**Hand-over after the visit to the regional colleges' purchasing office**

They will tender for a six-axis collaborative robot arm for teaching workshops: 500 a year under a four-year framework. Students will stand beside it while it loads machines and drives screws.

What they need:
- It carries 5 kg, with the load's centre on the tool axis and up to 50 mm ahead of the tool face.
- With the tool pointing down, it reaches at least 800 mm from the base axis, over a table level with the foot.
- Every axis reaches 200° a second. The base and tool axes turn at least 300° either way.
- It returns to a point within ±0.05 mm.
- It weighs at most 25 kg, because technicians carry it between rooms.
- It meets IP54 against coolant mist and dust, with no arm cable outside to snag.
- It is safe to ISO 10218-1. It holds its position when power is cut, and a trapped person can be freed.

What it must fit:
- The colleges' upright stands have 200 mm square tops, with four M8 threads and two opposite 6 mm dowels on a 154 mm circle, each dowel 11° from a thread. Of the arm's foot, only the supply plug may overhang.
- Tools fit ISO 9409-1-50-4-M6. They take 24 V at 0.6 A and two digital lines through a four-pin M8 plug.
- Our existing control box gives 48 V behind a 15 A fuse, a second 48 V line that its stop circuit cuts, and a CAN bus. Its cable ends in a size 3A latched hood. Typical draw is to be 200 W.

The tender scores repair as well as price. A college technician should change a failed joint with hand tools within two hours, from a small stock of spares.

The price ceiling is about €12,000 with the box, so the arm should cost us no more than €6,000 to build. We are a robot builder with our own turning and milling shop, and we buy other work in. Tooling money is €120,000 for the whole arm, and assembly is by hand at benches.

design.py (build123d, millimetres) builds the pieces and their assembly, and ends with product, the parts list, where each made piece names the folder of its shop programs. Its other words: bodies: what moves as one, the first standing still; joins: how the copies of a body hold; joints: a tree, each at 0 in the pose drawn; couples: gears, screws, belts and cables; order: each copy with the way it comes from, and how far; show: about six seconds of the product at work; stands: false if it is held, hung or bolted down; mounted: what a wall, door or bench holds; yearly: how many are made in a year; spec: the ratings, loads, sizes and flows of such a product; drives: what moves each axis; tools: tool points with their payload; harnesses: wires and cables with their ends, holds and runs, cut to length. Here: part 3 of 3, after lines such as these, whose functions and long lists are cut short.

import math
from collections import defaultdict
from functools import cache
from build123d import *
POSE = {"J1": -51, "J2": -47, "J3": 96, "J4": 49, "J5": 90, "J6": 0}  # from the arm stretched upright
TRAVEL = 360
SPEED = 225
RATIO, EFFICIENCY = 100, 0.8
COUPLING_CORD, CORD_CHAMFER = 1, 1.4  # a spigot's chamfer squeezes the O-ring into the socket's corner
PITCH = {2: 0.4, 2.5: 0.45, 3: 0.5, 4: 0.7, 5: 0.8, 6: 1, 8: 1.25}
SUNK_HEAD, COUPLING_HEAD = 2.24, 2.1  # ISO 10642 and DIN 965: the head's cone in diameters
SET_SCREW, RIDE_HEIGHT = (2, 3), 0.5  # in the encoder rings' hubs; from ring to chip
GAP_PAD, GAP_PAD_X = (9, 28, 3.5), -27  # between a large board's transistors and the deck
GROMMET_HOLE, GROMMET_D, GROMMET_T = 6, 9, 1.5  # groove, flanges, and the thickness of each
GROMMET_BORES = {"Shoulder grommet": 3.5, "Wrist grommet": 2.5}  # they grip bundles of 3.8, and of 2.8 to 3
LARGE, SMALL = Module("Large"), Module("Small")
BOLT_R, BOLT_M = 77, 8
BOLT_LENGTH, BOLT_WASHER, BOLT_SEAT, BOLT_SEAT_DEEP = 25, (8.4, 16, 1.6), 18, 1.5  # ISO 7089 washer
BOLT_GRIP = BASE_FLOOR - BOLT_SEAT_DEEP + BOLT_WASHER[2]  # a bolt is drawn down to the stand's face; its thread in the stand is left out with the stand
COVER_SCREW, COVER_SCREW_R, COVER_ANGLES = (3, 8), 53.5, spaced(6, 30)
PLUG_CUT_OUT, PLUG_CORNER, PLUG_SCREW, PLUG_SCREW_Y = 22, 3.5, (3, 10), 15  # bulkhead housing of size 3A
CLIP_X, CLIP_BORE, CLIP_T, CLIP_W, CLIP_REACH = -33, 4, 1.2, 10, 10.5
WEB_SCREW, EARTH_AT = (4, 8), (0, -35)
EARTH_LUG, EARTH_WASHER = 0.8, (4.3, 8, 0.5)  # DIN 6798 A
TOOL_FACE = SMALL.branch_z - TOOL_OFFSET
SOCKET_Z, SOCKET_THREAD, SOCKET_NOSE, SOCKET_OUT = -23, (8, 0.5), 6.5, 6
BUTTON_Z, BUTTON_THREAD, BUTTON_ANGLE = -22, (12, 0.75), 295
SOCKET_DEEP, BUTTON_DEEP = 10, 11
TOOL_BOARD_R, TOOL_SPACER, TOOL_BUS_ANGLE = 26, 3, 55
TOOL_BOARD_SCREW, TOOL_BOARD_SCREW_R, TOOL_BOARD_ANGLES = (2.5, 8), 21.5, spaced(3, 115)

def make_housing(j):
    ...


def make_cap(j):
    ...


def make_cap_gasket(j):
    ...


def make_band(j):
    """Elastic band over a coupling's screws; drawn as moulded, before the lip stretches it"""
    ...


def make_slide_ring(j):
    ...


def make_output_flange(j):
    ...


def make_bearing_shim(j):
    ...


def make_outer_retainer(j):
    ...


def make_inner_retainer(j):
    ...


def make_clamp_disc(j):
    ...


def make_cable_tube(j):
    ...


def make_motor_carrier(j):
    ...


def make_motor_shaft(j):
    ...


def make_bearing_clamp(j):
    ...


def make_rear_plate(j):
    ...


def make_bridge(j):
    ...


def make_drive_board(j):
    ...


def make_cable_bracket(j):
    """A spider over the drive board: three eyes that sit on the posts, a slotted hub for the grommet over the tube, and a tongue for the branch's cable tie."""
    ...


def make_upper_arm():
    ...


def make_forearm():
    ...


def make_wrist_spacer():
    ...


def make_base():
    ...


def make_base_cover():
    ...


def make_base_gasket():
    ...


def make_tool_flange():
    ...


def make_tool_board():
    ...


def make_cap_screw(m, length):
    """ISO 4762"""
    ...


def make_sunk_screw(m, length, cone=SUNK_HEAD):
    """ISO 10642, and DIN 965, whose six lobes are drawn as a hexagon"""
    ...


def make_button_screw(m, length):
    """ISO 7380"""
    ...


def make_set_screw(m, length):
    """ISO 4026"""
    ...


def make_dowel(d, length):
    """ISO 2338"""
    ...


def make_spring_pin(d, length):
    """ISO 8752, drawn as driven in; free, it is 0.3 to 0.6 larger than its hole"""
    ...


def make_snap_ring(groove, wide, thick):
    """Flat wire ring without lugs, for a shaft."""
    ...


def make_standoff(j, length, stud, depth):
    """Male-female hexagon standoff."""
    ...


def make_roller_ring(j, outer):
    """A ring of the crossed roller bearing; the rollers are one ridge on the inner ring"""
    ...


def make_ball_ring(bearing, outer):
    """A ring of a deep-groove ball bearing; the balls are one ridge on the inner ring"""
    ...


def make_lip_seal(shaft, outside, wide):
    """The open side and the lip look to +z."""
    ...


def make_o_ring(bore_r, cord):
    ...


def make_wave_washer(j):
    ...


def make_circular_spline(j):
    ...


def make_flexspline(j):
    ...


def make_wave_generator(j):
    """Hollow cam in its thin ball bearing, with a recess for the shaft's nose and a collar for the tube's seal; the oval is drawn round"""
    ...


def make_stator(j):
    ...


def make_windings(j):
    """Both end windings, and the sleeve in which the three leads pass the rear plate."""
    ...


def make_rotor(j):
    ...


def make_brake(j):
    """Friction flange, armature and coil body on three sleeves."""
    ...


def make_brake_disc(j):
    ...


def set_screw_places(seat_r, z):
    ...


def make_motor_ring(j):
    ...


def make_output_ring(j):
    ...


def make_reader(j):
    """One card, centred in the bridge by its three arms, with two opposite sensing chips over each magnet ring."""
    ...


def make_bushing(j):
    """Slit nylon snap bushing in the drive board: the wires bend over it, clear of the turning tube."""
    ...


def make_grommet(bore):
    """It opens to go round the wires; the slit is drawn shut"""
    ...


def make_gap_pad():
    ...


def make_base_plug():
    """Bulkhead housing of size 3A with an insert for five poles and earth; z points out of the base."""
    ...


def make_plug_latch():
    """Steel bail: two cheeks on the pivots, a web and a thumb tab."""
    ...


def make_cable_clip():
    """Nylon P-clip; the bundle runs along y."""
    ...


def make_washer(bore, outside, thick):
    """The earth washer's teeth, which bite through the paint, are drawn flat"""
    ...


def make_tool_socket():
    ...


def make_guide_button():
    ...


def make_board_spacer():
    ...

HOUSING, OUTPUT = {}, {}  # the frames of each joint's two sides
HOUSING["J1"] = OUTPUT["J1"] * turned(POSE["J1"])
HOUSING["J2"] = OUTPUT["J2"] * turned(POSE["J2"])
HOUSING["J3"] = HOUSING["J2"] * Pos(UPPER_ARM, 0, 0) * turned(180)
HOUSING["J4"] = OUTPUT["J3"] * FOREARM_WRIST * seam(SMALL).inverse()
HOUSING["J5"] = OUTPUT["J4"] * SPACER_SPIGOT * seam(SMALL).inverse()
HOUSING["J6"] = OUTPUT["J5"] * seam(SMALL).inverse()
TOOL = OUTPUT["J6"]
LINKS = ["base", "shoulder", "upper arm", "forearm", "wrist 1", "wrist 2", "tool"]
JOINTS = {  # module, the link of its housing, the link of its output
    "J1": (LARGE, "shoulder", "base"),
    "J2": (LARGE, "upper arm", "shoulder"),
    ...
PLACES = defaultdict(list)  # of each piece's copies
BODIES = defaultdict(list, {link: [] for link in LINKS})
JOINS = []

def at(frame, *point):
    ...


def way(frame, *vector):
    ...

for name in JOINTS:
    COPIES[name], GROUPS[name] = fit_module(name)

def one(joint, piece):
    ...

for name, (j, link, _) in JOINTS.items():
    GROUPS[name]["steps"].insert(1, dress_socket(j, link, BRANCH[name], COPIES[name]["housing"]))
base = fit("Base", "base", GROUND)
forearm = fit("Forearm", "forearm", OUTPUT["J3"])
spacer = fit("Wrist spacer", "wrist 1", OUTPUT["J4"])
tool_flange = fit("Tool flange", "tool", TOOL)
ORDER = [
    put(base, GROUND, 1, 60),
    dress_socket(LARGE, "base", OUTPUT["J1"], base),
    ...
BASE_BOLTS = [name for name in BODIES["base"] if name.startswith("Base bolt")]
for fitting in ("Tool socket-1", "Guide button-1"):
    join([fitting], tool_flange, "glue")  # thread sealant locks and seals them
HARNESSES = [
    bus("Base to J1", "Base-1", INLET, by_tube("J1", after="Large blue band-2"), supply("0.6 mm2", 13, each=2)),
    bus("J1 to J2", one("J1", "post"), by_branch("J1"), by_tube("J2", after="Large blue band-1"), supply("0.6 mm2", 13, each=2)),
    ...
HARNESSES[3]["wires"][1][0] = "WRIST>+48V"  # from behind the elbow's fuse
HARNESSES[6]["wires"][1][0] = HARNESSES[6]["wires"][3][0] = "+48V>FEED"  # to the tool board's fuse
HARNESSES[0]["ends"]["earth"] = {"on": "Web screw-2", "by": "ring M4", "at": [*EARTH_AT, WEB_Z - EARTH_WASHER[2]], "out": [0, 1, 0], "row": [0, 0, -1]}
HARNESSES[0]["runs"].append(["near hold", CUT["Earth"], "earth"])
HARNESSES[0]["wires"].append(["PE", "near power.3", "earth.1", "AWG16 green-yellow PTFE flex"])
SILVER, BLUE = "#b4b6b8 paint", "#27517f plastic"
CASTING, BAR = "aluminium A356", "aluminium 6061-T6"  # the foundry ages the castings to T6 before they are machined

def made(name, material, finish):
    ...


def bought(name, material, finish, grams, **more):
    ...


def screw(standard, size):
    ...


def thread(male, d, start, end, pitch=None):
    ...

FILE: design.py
def module_pieces(j):
    def size(large, small):
        return large if j is LARGE else small

    def by(sizes):
        return " x ".join(f"{v:g}" for v in sizes)

    def standoff(length, stud, depth):
        threads = [thread(True, j.post_m, (0, 0, -1.5 * PITCH[j.post_m]), (0, 0, -stud)), thread(False, j.post_m, (0, 0, length), (0, 0, length - depth))]
        return bought(f"male-female hexagon standoff M{j.post_m} x {length} + {stud}, {j.post_flats} across flats, steel", "free-cutting steel 11SMnPb30", "zinc steel",
                      round(length * size(0.206, 0.177), 2), threads=threads)

    def hub_threads(seat_r, z):
        return [thread(False, SET_SCREW[0], at(place, 0, 0, 0), at(place, 0, 0, -SET_SCREW[1])) for place in set_screw_places(seat_r, z)]

    # Gear, motor, brake and encoder are the slim hollow-shaft kinds that are sold to order for robot joints
    ratings = size("high-torque, 87 N m for its rated life, 140 continuous at most, 204 peak", "24 N m for its rated life, 39 continuous at most, 54 peak")
    gear = f"strain wave reducer, short cup component set {j.gear_size} with hollow cam, seal seat and pin holes, {RATIO} to 1, {ratings}"
    motor = f"frameless torque motor {2 * j.stator_r} x {j.stack}, bore {2 * j.rotor_bore_r}, {j.torque} N m, 48 V, {j.amps} A, 3800 rpm"
    brake = f"spring-applied brake {size(2, 0.5)} N m, 48 V {size(10, 5)} W, bore {2 * j.brake_bore_r}, {2 * j.brake_r} x {j.brake_top - j.plate_top:g}"
    encoder = f"dual magnetic encoder, two rings and reader {2 * j.motor_track[1]}, absolute 19 bit, 3.3 V"
    roller = f"crossed roller bearing {by(j.roller)}, split outer ring, {size(24.3, 8.36)} kN"
    front = f"thin section ball bearing {by(j.front_bearing)}, size {size(6807, 6704)}, shielded"
    rear = f"thin section ball bearing {by(j.rear_bearing)}, size {size(6806, 6803)}, shielded"
    steady = f"thin section ball bearing {by(j.tube_bearing)}, size {size(6704, 6701)}, shielded"
    own = {
        "housing": (CASTING, SILVER),
        "cap": ("PC-ABS", BLUE),
        "cap gasket": ("foam", "black rubber"),
        "slide ring": ("PTFE", "white plastic"),
        "output flange": ("aluminium 7075-T6", "aluminium"),
        "bearing shim": ("stainless steel 304", "steel"),
        "outer retainer": (BAR, SILVER),
        "inner retainer": ("steel C45", "blackened steel"),
        "clamp disc": ("steel C45", "blackened steel"),
        "cable tube": ("stainless steel 304", "steel"),
        "motor carrier": (BAR, "aluminium"),
        "motor shaft": ("alloy steel 42CrMo4", "steel"),
        "rear plate": (BAR, "aluminium"),
        "bearing clamp": ("stainless spring steel 301", "steel"),
        "bridge": (BAR, "aluminium"),
        "drive board": ("FR4", "green plastic"),
        "cable bracket": ("PA6-GF30", "white plastic"),
    }
    pieces = {
        **{piece: made(f"{j.name} {piece}", *look) for piece, look in own.items()},
        "blue band": made(f"{j.name} band", "silicone", BLUE),
        "grey band": made(f"{j.name} band", "silicone", "#b4b6b8 plastic"),
        "circular spline": bought(gear, "cast iron", "grey steel", size(180, 65)),
        "flexspline": bought(gear, "alloy steel", "bright steel", size(80, 30)),
        "wave generator": bought(gear, "bearing steel", "bright steel", size(160, 58)),
        "stator": bought(motor, "laminated silicon steel", "steel", size(360, 61)),
        "windings": bought(motor, "copper, potted", "copper", size(112, 36)),
        "rotor": bought(motor, "steel ring with neodymium magnets", "nickel", size(160, 30)),
        "brake": bought(brake, "mild steel S235", "zinc steel", size(345, 98)),
        "brake disc": bought(brake, "steel disc with linings", "black linings", size(30, 11)),
        "motor encoder ring": bought(encoder, "steel with a magnetic rim", "blackened steel", size(32, 17), threads=hub_threads(j.shaft_end_r, j.motor_set_z)),
        "output encoder ring": bought(encoder, "steel with a magnetic rim", "blackened steel", size(14, 9), threads=hub_threads(j.tube_r, j.output_set_z)),
        "encoder reader": bought(encoder, "FR4", "green plastic", size(7, 4)),
        "crossed roller outer ring": bought(roller, "bearing steel", "ground steel", size(173, 72)),
        "crossed roller inner ring": bought(roller, "bearing steel", "ground steel", size(127, 48)),
        "front bearing outer ring": bought(front, "bearing steel", "ground steel", size(15, 3)),
        "front bearing inner ring": bought(front, "bearing steel", "ground steel", size(15, 3)),
        "rear bearing outer ring": bought(rear, "bearing steel", "ground steel", size(13, 4)),
        "rear bearing inner ring": bought(rear, "bearing steel", "ground steel", size(13, 4)),
        "tube bearing outer ring": bought(steady, "bearing steel", "ground steel", size(3, 1.5)),
        "tube bearing inner ring": bought(steady, "bearing steel", "ground steel", size(3, 1.5)),
        "tube seal": bought(f"rotary shaft seal {by(j.tube_seal)}, fkm", "rubber FKM", "brown rubber", size(4, 1.7)),
        "wire bushing": bought("open nylon snap bushing for a hole of {:g}, bore {:g}".format(*j.bushing), "pa6", "black plastic", size(0.4, 0.2), flexible=True),
        "set screw": screw("ISO4026", SET_SCREW),
        "output seal": bought(f"rotary shaft seal {by(j.output_seal)}, nbr", "rubber NBR", "black rubber", size(8, 2.5)),
        "shaft seal": bought(f"rotary shaft seal {by(j.shaft_seal)}, fkm", "rubber FKM", "brown rubber", size(3.5, 1.5)),
        "O-ring": {"bought": f"ORING {2 * j.spline_r:g}x{j.o_ring}", "material": "rubber NBR"},
        "coupling O-ring": {"bought": f"ORING {2 * (j.socket_r - COUPLING_CORD)}x{COUPLING_CORD}", "material": "rubber NBR"},
        "wave washer": bought(f"wave spring washer {by(j.wave_washer[:3])}, {size(60, 20)} N", "spring steel", "bright steel", size(1.9, 0.3), flexible=True),
        "snap ring": bought(f"snap ring SW {j.rear_bearing[0]} for a shaft, flat wire circlip without lugs, {by(j.snap_ring[1:])}", "spring steel", "blackened steel", size(2.6, 0.9), flexible=True),
        "post": standoff(*j.post),
        "dowel": {"bought": "ISO2338 {}x{}".format(*j.dowel)},
        "cup pin": bought(f"slotted spring pin ISO 8752 {by(j.cup_pin)}, heavy duty, {size(11.24, 4.38)} kN", "spring steel", "oiled spring steel", size(1.172, 0.274)),
        "cap screw": bought("socket head sealing screw M{} x {} with an O-ring under its head and a dry locking patch".format(*j.cap_screw), "alloy steel", "blackened steel", size(0.9, 0.5),
                            threads=[thread(True, j.cap_screw[0], (0, 0, 0), (0, 0, -j.cap_screw[1]))]),
        "coupling screw": bought("countersunk socket screw DIN 965 TX M{} x {}, class 10.9".format(*j.coupling_screw), "alloy steel", "blackened steel", size(1.2, 0.6),
                                 threads=[thread(True, j.coupling_screw[0], (0, 0, -0.6 * j.coupling_screw[0]), (0, 0, -j.coupling_screw[1]))]),
        "retainer screw": screw("ISO10642", j.retainer_screw),
        **{f"{use} screw": screw("ISO4762", getattr(j, f"{use}_screw")) for use in ("cup", "spline", "cam", "carrier", "plate", "clamp", "brake", "reader", "leg")},
    }
    if j is LARGE:
        pieces["gap pad"] = bought(f"thermal gap pad {by(GAP_PAD)}, 6 W/mK, adhesive on one side", "rubber, ceramic-filled", "grey rubber", 2.8)
    return {f"{j.name} {piece}": entry for piece, entry in pieces.items()}


PLUG = "heavy-duty connector, bulkhead housing size 3A with latch and seal, 5 crimp pins and earth, 16 A, 230 V"
PIECES = {
    "Base": made("Base", CASTING, SILVER),
    "Base cover": made("Base cover", "aluminium 5052-H32", "aluminium"),
    "Base gasket": made("Base gasket", "foam", "black rubber"),
    "Upper arm": made("Upper arm", CASTING, SILVER),
    "Forearm": made("Forearm", CASTING, SILVER),
    "Wrist spacer": made("Wrist spacer", BAR, SILVER),
    "Tool flange": made("Tool flange", BAR, "#3c3c3e anodised aluminium"),
    "Tool board": made("Tool board", "FR4", "green plastic"),
    **module_pieces(LARGE),
    **module_pieces(SMALL),
    "Base plug": bought(PLUG, "zinc die casting", "#a4a6a8 paint", 45),
    "Plug latch": bought(PLUG, "steel", "zinc steel", 11),
    "Cable clip": bought(f"nylon P-clip {CLIP_BORE} mm, {CLIP_W} wide, M4, black", "pa6", "black plastic", 0.6),
    **{name: bought(f"slit strain relief grommet {GROMMET_HOLE} x {bore} x {GROMMET_T}", "rubber EPDM", "black rubber", 0.2) for name, bore in GROMMET_BORES.items()},
    "Earth washer": bought("serrated lock washer DIN 6798 A {} x {} x {}".format(*EARTH_WASHER), "spring steel", "zinc steel", 0.1),
    "Tool socket": bought("circular connector M8 snap-in, 4 pins, panel socket with leads, 30 V, 3 A", "brass", "nickel", 5,
                          threads=[thread(True, SOCKET_THREAD[0], (0, 0, 0), (0, 0, -SOCKET_DEEP), SOCKET_THREAD[1])]),
    "Guide button": bought("sealed push button 12 mm, momentary, flush, with leads, 0.1 A", "aluminium", "#4a4a4c paint", 4,
                           threads=[thread(True, BUTTON_THREAD[0], (0, 0, 0), (0, 0, -BUTTON_DEEP), BUTTON_THREAD[1])]),
    "Board spacer": bought(f"nylon spacer sleeve M2.5 x {TOOL_SPACER}", "pa6", "white plastic", 0.1),
    "Base bolt": bought(f"socket head cap screw M{BOLT_M}, {BOLT_LENGTH} long, class 8.8", "alloy steel", "zinc steel", 15,
                        threads=[thread(True, BOLT_M, (0, 0, -3 * PITCH[BOLT_M]), (0, 0, -BOLT_GRIP))]),
    "Base washer": {"bought": f"ISO7089 M{BOLT_M}"},
    "Plug screw": screw("ISO4762", PLUG_SCREW),
    "Web screw": screw("ISO7380", WEB_SCREW),
    "Cover screw": screw("ISO7380", COVER_SCREW),
    "Tool board screw": screw("ISO4762", TOOL_BOARD_SCREW),
}


def hinges(joint):
    """The axis between two links, and its motor's rotor. There are no hard stops: the controller ends the range, and keeps the folded arm off its own shoulder."""
    _, link, output_link = JOINTS[joint]
    parent, child = sorted((link, output_link), key=LINKS.index)
    axis = {"type": "hinge", "at": at(HOUSING[joint], 0, 0, 0), "axis": way(HOUSING[joint], 0, 0, 1)}
    return [{"name": joint, "on": parent, "moves": child, "range": [-TRAVEL - POSE[joint], TRAVEL - POSE[joint]], **axis},
            {"name": f"{joint} rotor", "on": link, "moves": f"{joint} rotor", **axis}]


def gearing(joint):
    """The flexspline turns against the motor; J1 and J2 carry their housing round it."""
    _, link, output_link = JOINTS[joint]
    ratio = RATIO if LINKS.index(link) > LINKS.index(output_link) else -RATIO
    return {"follows": f"{joint} rotor", "drive": joint, "ratio": ratio, "between": [one(joint, "wave generator"), one(joint, "flexspline")], "unit": True}


def move(seconds, *angles):
    return {"move": {joint: angle - POSE[joint] for joint, angle in zip(JOINTS, angles)}, "seconds": seconds}


def copies(name, piece):
    return [place * piece for place in PLACES[name]]


if __name__ == "__main__":
    assembly = Compound(children=[
        *copies("Base", make_base()),  # Base
        *copies("Base cover", make_base_cover()),  # Base cover
        *copies("Base gasket", make_base_gasket()),  # Base gasket
        *copies("Base plug", make_base_plug()),  # Base plug
        *copies("Plug latch", make_plug_latch()),  # Plug latch
        *copies("Cable clip", make_cable_clip()),  # Cable clip
        *copies("Shoulder grommet", make_grommet(GROMMET_BORES["Shoulder grommet"])),  # Shoulder grommet
        *copies("Wrist grommet", make_grommet(GROMMET_BORES["Wrist grommet"])),  # Wrist grommet
        *copies("Earth washer", make_washer(*EARTH_WASHER)),  # Earth washer
        *copies("Base washer", make_washer(*BOLT_WASHER)),  # Base washer
        *copies("Base bolt", make_cap_screw(BOLT_M, BOLT_GRIP)),  # Base bolt
        *copies("Upper arm", make_upper_arm()),  # Upper arm
        *copies("Forearm", make_forearm()),  # Forearm
        *copies("Wrist spacer", make_wrist_spacer()),  # Wrist spacer
        *copies("Tool flange", make_tool_flange()),  # Tool flange
        *copies("Tool board", make_tool_board()),  # Tool board
        *copies("Tool socket", make_tool_socket()),  # Tool socket
        *copies("Guide button", make_guide_button()),  # Guide button
        *copies("Board spacer", make_board_spacer()),  # Board spacer
        *copies("Plug screw", make_cap_screw(*PLUG_SCREW)),  # Plug screw
        *copies("Web screw", make_button_screw(*WEB_SCREW)),  # Web screw
        *copies("Cover screw", make_button_screw(*COVER_SCREW)),  # Cover screw
        *copies("Tool board screw", make_cap_screw(*TOOL_BOARD_SCREW)),  # Tool board screw

        *copies("Large housing", make_housing(LARGE)),  # Large housing
        *copies("Large cap", make_cap(LARGE)),  # Large cap
        *copies("Large cap gasket", make_cap_gasket(LARGE)),  # Large cap gasket
        *copies("Large slide ring", make_slide_ring(LARGE)),  # Large slide ring
        *copies("Large output flange", make_output_flange(LARGE)),  # Large output flange
        *copies("Large bearing shim", make_bearing_shim(LARGE)),  # Large bearing shim
        *copies("Large outer retainer", make_outer_retainer(LARGE)),  # Large outer retainer
        *copies("Large inner retainer", make_inner_retainer(LARGE)),  # Large inner retainer
        *copies("Large clamp disc", make_clamp_disc(LARGE)),  # Large clamp disc
        *copies("Large cable tube", make_cable_tube(LARGE)),  # Large cable tube
        *copies("Large motor carrier", make_motor_carrier(LARGE)),  # Large motor carrier
        *copies("Large motor shaft", make_motor_shaft(LARGE)),  # Large motor shaft
        *copies("Large rear plate", make_rear_plate(LARGE)),  # Large rear plate
        *copies("Large drive board", make_drive_board(LARGE)),  # Large drive board
        *copies("Large cable bracket", make_cable_bracket(LARGE)),  # Large cable bracket
        *copies("Large circular spline", make_circular_spline(LARGE)),  # Large circular spline
        *copies("Large flexspline", make_flexspline(LARGE)),  # Large flexspline
        *copies("Large wave generator", make_wave_generator(LARGE)),  # Large wave generator
        *copies("Large stator", make_stator(LARGE)),  # Large stator
        *copies("Large windings", make_windings(LARGE)),  # Large windings
        *copies("Large rotor", make_rotor(LARGE)),  # Large rotor
        *copies("Large brake", make_brake(LARGE)),  # Large brake
        *copies("Large brake disc", make_brake_disc(LARGE)),  # Large brake disc
        *copies("Large wave washer", make_wave_washer(LARGE)),  # Large wave washer
        *copies("Large bearing clamp", make_bearing_clamp(LARGE)),  # Large bearing clamp
        *copies("Large clamp screw", make_cap_screw(*LARGE.clamp_screw)),  # Large clamp screw
        *copies("Large snap ring", make_snap_ring(*LARGE.snap_ring)),  # Large snap ring
        *copies("Large blue band", make_band(LARGE)),  # Large blue band
        *copies("Large grey band", make_band(LARGE)),  # Large grey band
        *copies("Large motor encoder ring", make_motor_ring(LARGE)),  # Large motor encoder ring
        *copies("Large output encoder ring", make_output_ring(LARGE)),  # Large output encoder ring
        *copies("Large encoder reader", make_reader(LARGE)),  # Large encoder reader
        *copies("Large crossed roller outer ring", make_roller_ring(LARGE, outer=True)),  # Large crossed roller outer ring
        *copies("Large crossed roller inner ring", make_roller_ring(LARGE, outer=False)),  # Large crossed roller inner ring
        *copies("Large front bearing outer ring", make_ball_ring(LARGE.front_bearing, outer=True)),  # Large front bearing outer ring
        *copies("Large front bearing inner ring", make_ball_ring(LARGE.front_bearing, outer=False)),  # Large front bearing inner ring
        *copies("Large rear bearing outer ring", make_ball_ring(LARGE.rear_bearing, outer=True)),  # Large rear bearing outer ring
        *copies("Large rear bearing inner ring", make_ball_ring(LARGE.rear_bearing, outer=False)),  # Large rear bearing inner ring
        *copies("Large output seal", make_lip_seal(*LARGE.output_seal)),  # Large output seal
        *copies("Large shaft seal", make_lip_seal(*LARGE.shaft_seal)),  # Large shaft seal
        *copies("Large O-ring", make_o_ring(LARGE.spline_r, LARGE.o_ring)),  # Large O-ring
        *copies("Large coupling O-ring", make_o_ring(LARGE.socket_r - COUPLING_CORD, COUPLING_CORD)),  # Large coupling O-ring
        *copies("Large cup pin", make_spring_pin(*LARGE.cup_pin)),  # Large cup pin
        *copies("Large bridge", make_bridge(LARGE)),  # Large bridge
        *copies("Large tube bearing outer ring", make_ball_ring(LARGE.tube_bearing, outer=True)),  # Large tube bearing outer ring
        *copies("Large tube bearing inner ring", make_ball_ring(LARGE.tube_bearing, outer=False)),  # Large tube bearing inner ring
        *copies("Large tube seal", make_lip_seal(*LARGE.tube_seal)),  # Large tube seal
        *copies("Large wire bushing", make_bushing(LARGE)),  # Large wire bushing
        *copies("Large set screw", make_set_screw(*SET_SCREW)),  # Large set screw
        *copies("Large leg screw", make_cap_screw(*LARGE.leg_screw)),  # Large leg screw
        *copies("Large gap pad", make_gap_pad()),  # Large gap pad
        *copies("Large post", make_standoff(LARGE, *LARGE.post)),  # Large post
        *copies("Large dowel", make_dowel(*LARGE.dowel)),  # Large dowel
        *copies("Large coupling screw", make_sunk_screw(*LARGE.coupling_screw, COUPLING_HEAD)),  # Large coupling screw
        *copies("Large retainer screw", make_sunk_screw(*LARGE.retainer_screw)),  # Large retainer screw
        *copies("Large cup screw", make_cap_screw(*LARGE.cup_screw)),  # Large cup screw
        *copies("Large spline screw", make_cap_screw(*LARGE.spline_screw)),  # Large spline screw
        *copies("Large cam screw", make_cap_screw(*LARGE.cam_screw)),  # Large cam screw
        *copies("Large carrier screw", make_cap_screw(*LARGE.carrier_screw)),  # Large carrier screw
        *copies("Large plate screw", make_cap_screw(*LARGE.plate_screw)),  # Large plate screw
        *copies("Large brake screw", make_cap_screw(*LARGE.brake_screw)),  # Large brake screw
        *copies("Large reader screw", make_cap_screw(*LARGE.reader_screw)),  # Large reader screw
        *copies("Large cap screw", make_cap_screw(*LARGE.cap_screw)),  # Large cap screw
        *copies("Small housing", make_housing(SMALL)),  # Small housing
        *copies("Small cap", make_cap(SMALL)),  # Small cap
        *copies("Small cap gasket", make_cap_gasket(SMALL)),  # Small cap gasket
        *copies("Small slide ring", make_slide_ring(SMALL)),  # Small slide ring
        *copies("Small output flange", make_output_flange(SMALL)),  # Small output flange
        *copies("Small bearing shim", make_bearing_shim(SMALL)),  # Small bearing shim
        *copies("Small outer retainer", make_outer_retainer(SMALL)),  # Small outer retainer
        *copies("Small inner retainer", make_inner_retainer(SMALL)),  # Small inner retainer
        *copies("Small clamp disc", make_clamp_disc(SMALL)),  # Small clamp disc
        *copies("Small cable tube", make_cable_tube(SMALL)),  # Small cable tube
        *copies("Small motor carrier", make_motor_carrier(SMALL)),  # Small motor carrier
        *copies("Small motor shaft", make_motor_shaft(SMALL)),  # Small motor shaft
        *copies("Small rear plate", make_rear_plate(SMALL)),  # Small rear plate
        *copies("Small drive board", make_drive_board(SMALL)),  # Small drive board
        *copies("Small cable bracket", make_cable_bracket(SMALL)),  # Small cable bracket
        *copies("Small circular spline", make_circular_spline(SMALL)),  # Small circular spline
        *copies("Small flexspline", make_flexspline(SMALL)),  # Small flexspline
        *copies("Small wave generator", make_wave_generator(SMALL)),  # Small wave generator
        *copies("Small stator", make_stator(SMALL)),  # Small stator
        *copies("Small windings", make_windings(SMALL)),  # Small windings
        *copies("Small rotor", make_rotor(SMALL)),  # Small rotor
        *copies("Small brake", make_brake(SMALL)),  # Small brake
        *copies("Small brake disc", make_brake_disc(SMALL)),  # Small brake disc
        *copies("Small wave washer", make_wave_washer(SMALL)),  # Small wave washer
        *copies("Small bearing clamp", make_bearing_clamp(SMALL)),  # Small bearing clamp
        *copies("Small clamp screw", make_cap_screw(*SMALL.clamp_screw)),  # Small clamp screw
        *copies("Small snap ring", make_snap_ring(*SMALL.snap_ring)),  # Small snap ring
        *copies("Small blue band", make_band(SMALL)),  # Small blue band
        *copies("Small grey band", make_band(SMALL)),  # Small grey band
        *copies("Small motor encoder ring", make_motor_ring(SMALL)),  # Small motor encoder ring
        *copies("Small output encoder ring", make_output_ring(SMALL)),  # Small output encoder ring
        *copies("Small encoder reader", make_reader(SMALL)),  # Small encoder reader
        *copies("Small crossed roller outer ring", make_roller_ring(SMALL, outer=True)),  # Small crossed roller outer ring
        *copies("Small crossed roller inner ring", make_roller_ring(SMALL, outer=False)),  # Small crossed roller inner ring
        *copies("Small front bearing outer ring", make_ball_ring(SMALL.front_bearing, outer=True)),  # Small front bearing outer ring
        *copies("Small front bearing inner ring", make_ball_ring(SMALL.front_bearing, outer=False)),  # Small front bearing inner ring
        *copies("Small rear bearing outer ring", make_ball_ring(SMALL.rear_bearing, outer=True)),  # Small rear bearing outer ring
        *copies("Small rear bearing inner ring", make_ball_ring(SMALL.rear_bearing, outer=False)),  # Small rear bearing inner ring
        *copies("Small output seal", make_lip_seal(*SMALL.output_seal)),  # Small output seal
        *copies("Small shaft seal", make_lip_seal(*SMALL.shaft_seal)),  # Small shaft seal
        *copies("Small O-ring", make_o_ring(SMALL.spline_r, SMALL.o_ring)),  # Small O-ring
        *copies("Small coupling O-ring", make_o_ring(SMALL.socket_r - COUPLING_CORD, COUPLING_CORD)),  # Small coupling O-ring
        *copies("Small cup pin", make_spring_pin(*SMALL.cup_pin)),  # Small cup pin
        *copies("Small bridge", make_bridge(SMALL)),  # Small bridge
        *copies("Small tube bearing outer ring", make_ball_ring(SMALL.tube_bearing, outer=True)),  # Small tube bearing outer ring
        *copies("Small tube bearing inner ring", make_ball_ring(SMALL.tube_bearing, outer=False)),  # Small tube bearing inner ring
        *copies("Small tube seal", make_lip_seal(*SMALL.tube_seal)),  # Small tube seal
        *copies("Small wire bushing", make_bushing(SMALL)),  # Small wire bushing
        *copies("Small set screw", make_set_screw(*SET_SCREW)),  # Small set screw
        *copies("Small leg screw", make_cap_screw(*SMALL.leg_screw)),  # Small leg screw
        *copies("Small post", make_standoff(SMALL, *SMALL.post)),  # Small post
        *copies("Small dowel", make_dowel(*SMALL.dowel)),  # Small dowel
        *copies("Small coupling screw", make_sunk_screw(*SMALL.coupling_screw, COUPLING_HEAD)),  # Small coupling screw
        *copies("Small retainer screw", make_sunk_screw(*SMALL.retainer_screw)),  # Small retainer screw
        *copies("Small cup screw", make_cap_screw(*SMALL.cup_screw)),  # Small cup screw
        *copies("Small spline screw", make_cap_screw(*SMALL.spline_screw)),  # Small spline screw
        *copies("Small cam screw", make_cap_screw(*SMALL.cam_screw)),  # Small cam screw
        *copies("Small carrier screw", make_cap_screw(*SMALL.carrier_screw)),  # Small carrier screw
        *copies("Small plate screw", make_cap_screw(*SMALL.plate_screw)),  # Small plate screw
        *copies("Small brake screw", make_cap_screw(*SMALL.brake_screw)),  # Small brake screw
        *copies("Small reader screw", make_cap_screw(*SMALL.reader_screw)),  # Small reader screw
        *copies("Small cap screw", make_cap_screw(*SMALL.cap_screw)),  # Small cap screw
    ])

product = {
    "name": "Six-axis collaborative robot arm, 5 kg",
    "yearly": 500,
    "pieces": PIECES,
    "bodies": dict(BODIES),
    "joins": JOINS,  # screws and standoffs also have thread locker, except those of the caps, whose PC-ABS it would crack
    "joints": [hinge for name in JOINTS for hinge in hinges(name)],
    "couples": [gearing(name) for name in JOINTS],
    "drives": [{"joint": name, "by": [one(name, "stator"), one(name, "rotor")], "rated": j.rated, "peak": j.peak, "speed": SPEED, "brake": True} for name, (j, *_) in JOINTS.items()],
    "tools": [{"on": "Tool flange-1", "at": at(TOOL, 0, 0, TOOL_FACE), "payload_kg": 5}],
    "harnesses": HARNESSES,
    "order": ORDER,
    "show": [
        move(1.4, -10, 15, 95, 20, 90, -180),
        move(0.6, -10, 30, 100, 40, 90, -180),
        move(1.2, 50, -5, 85, -10, 0, -90),
        move(1.0, 110, 15, 95, 20, 90, 0),
        move(1.3, 110, 30, 100, 40, 90, 180),
        move(1.4, *POSE.values()),
    ],
    "stands": False,
    "mounted": ["Base-1", *BASE_BOLTS],
    "spec": {"grams": 22000, "volts": 48, "watts": 200, "ip": 54, "mates": [["Tool flange-1", "PCD 50"]]},
}
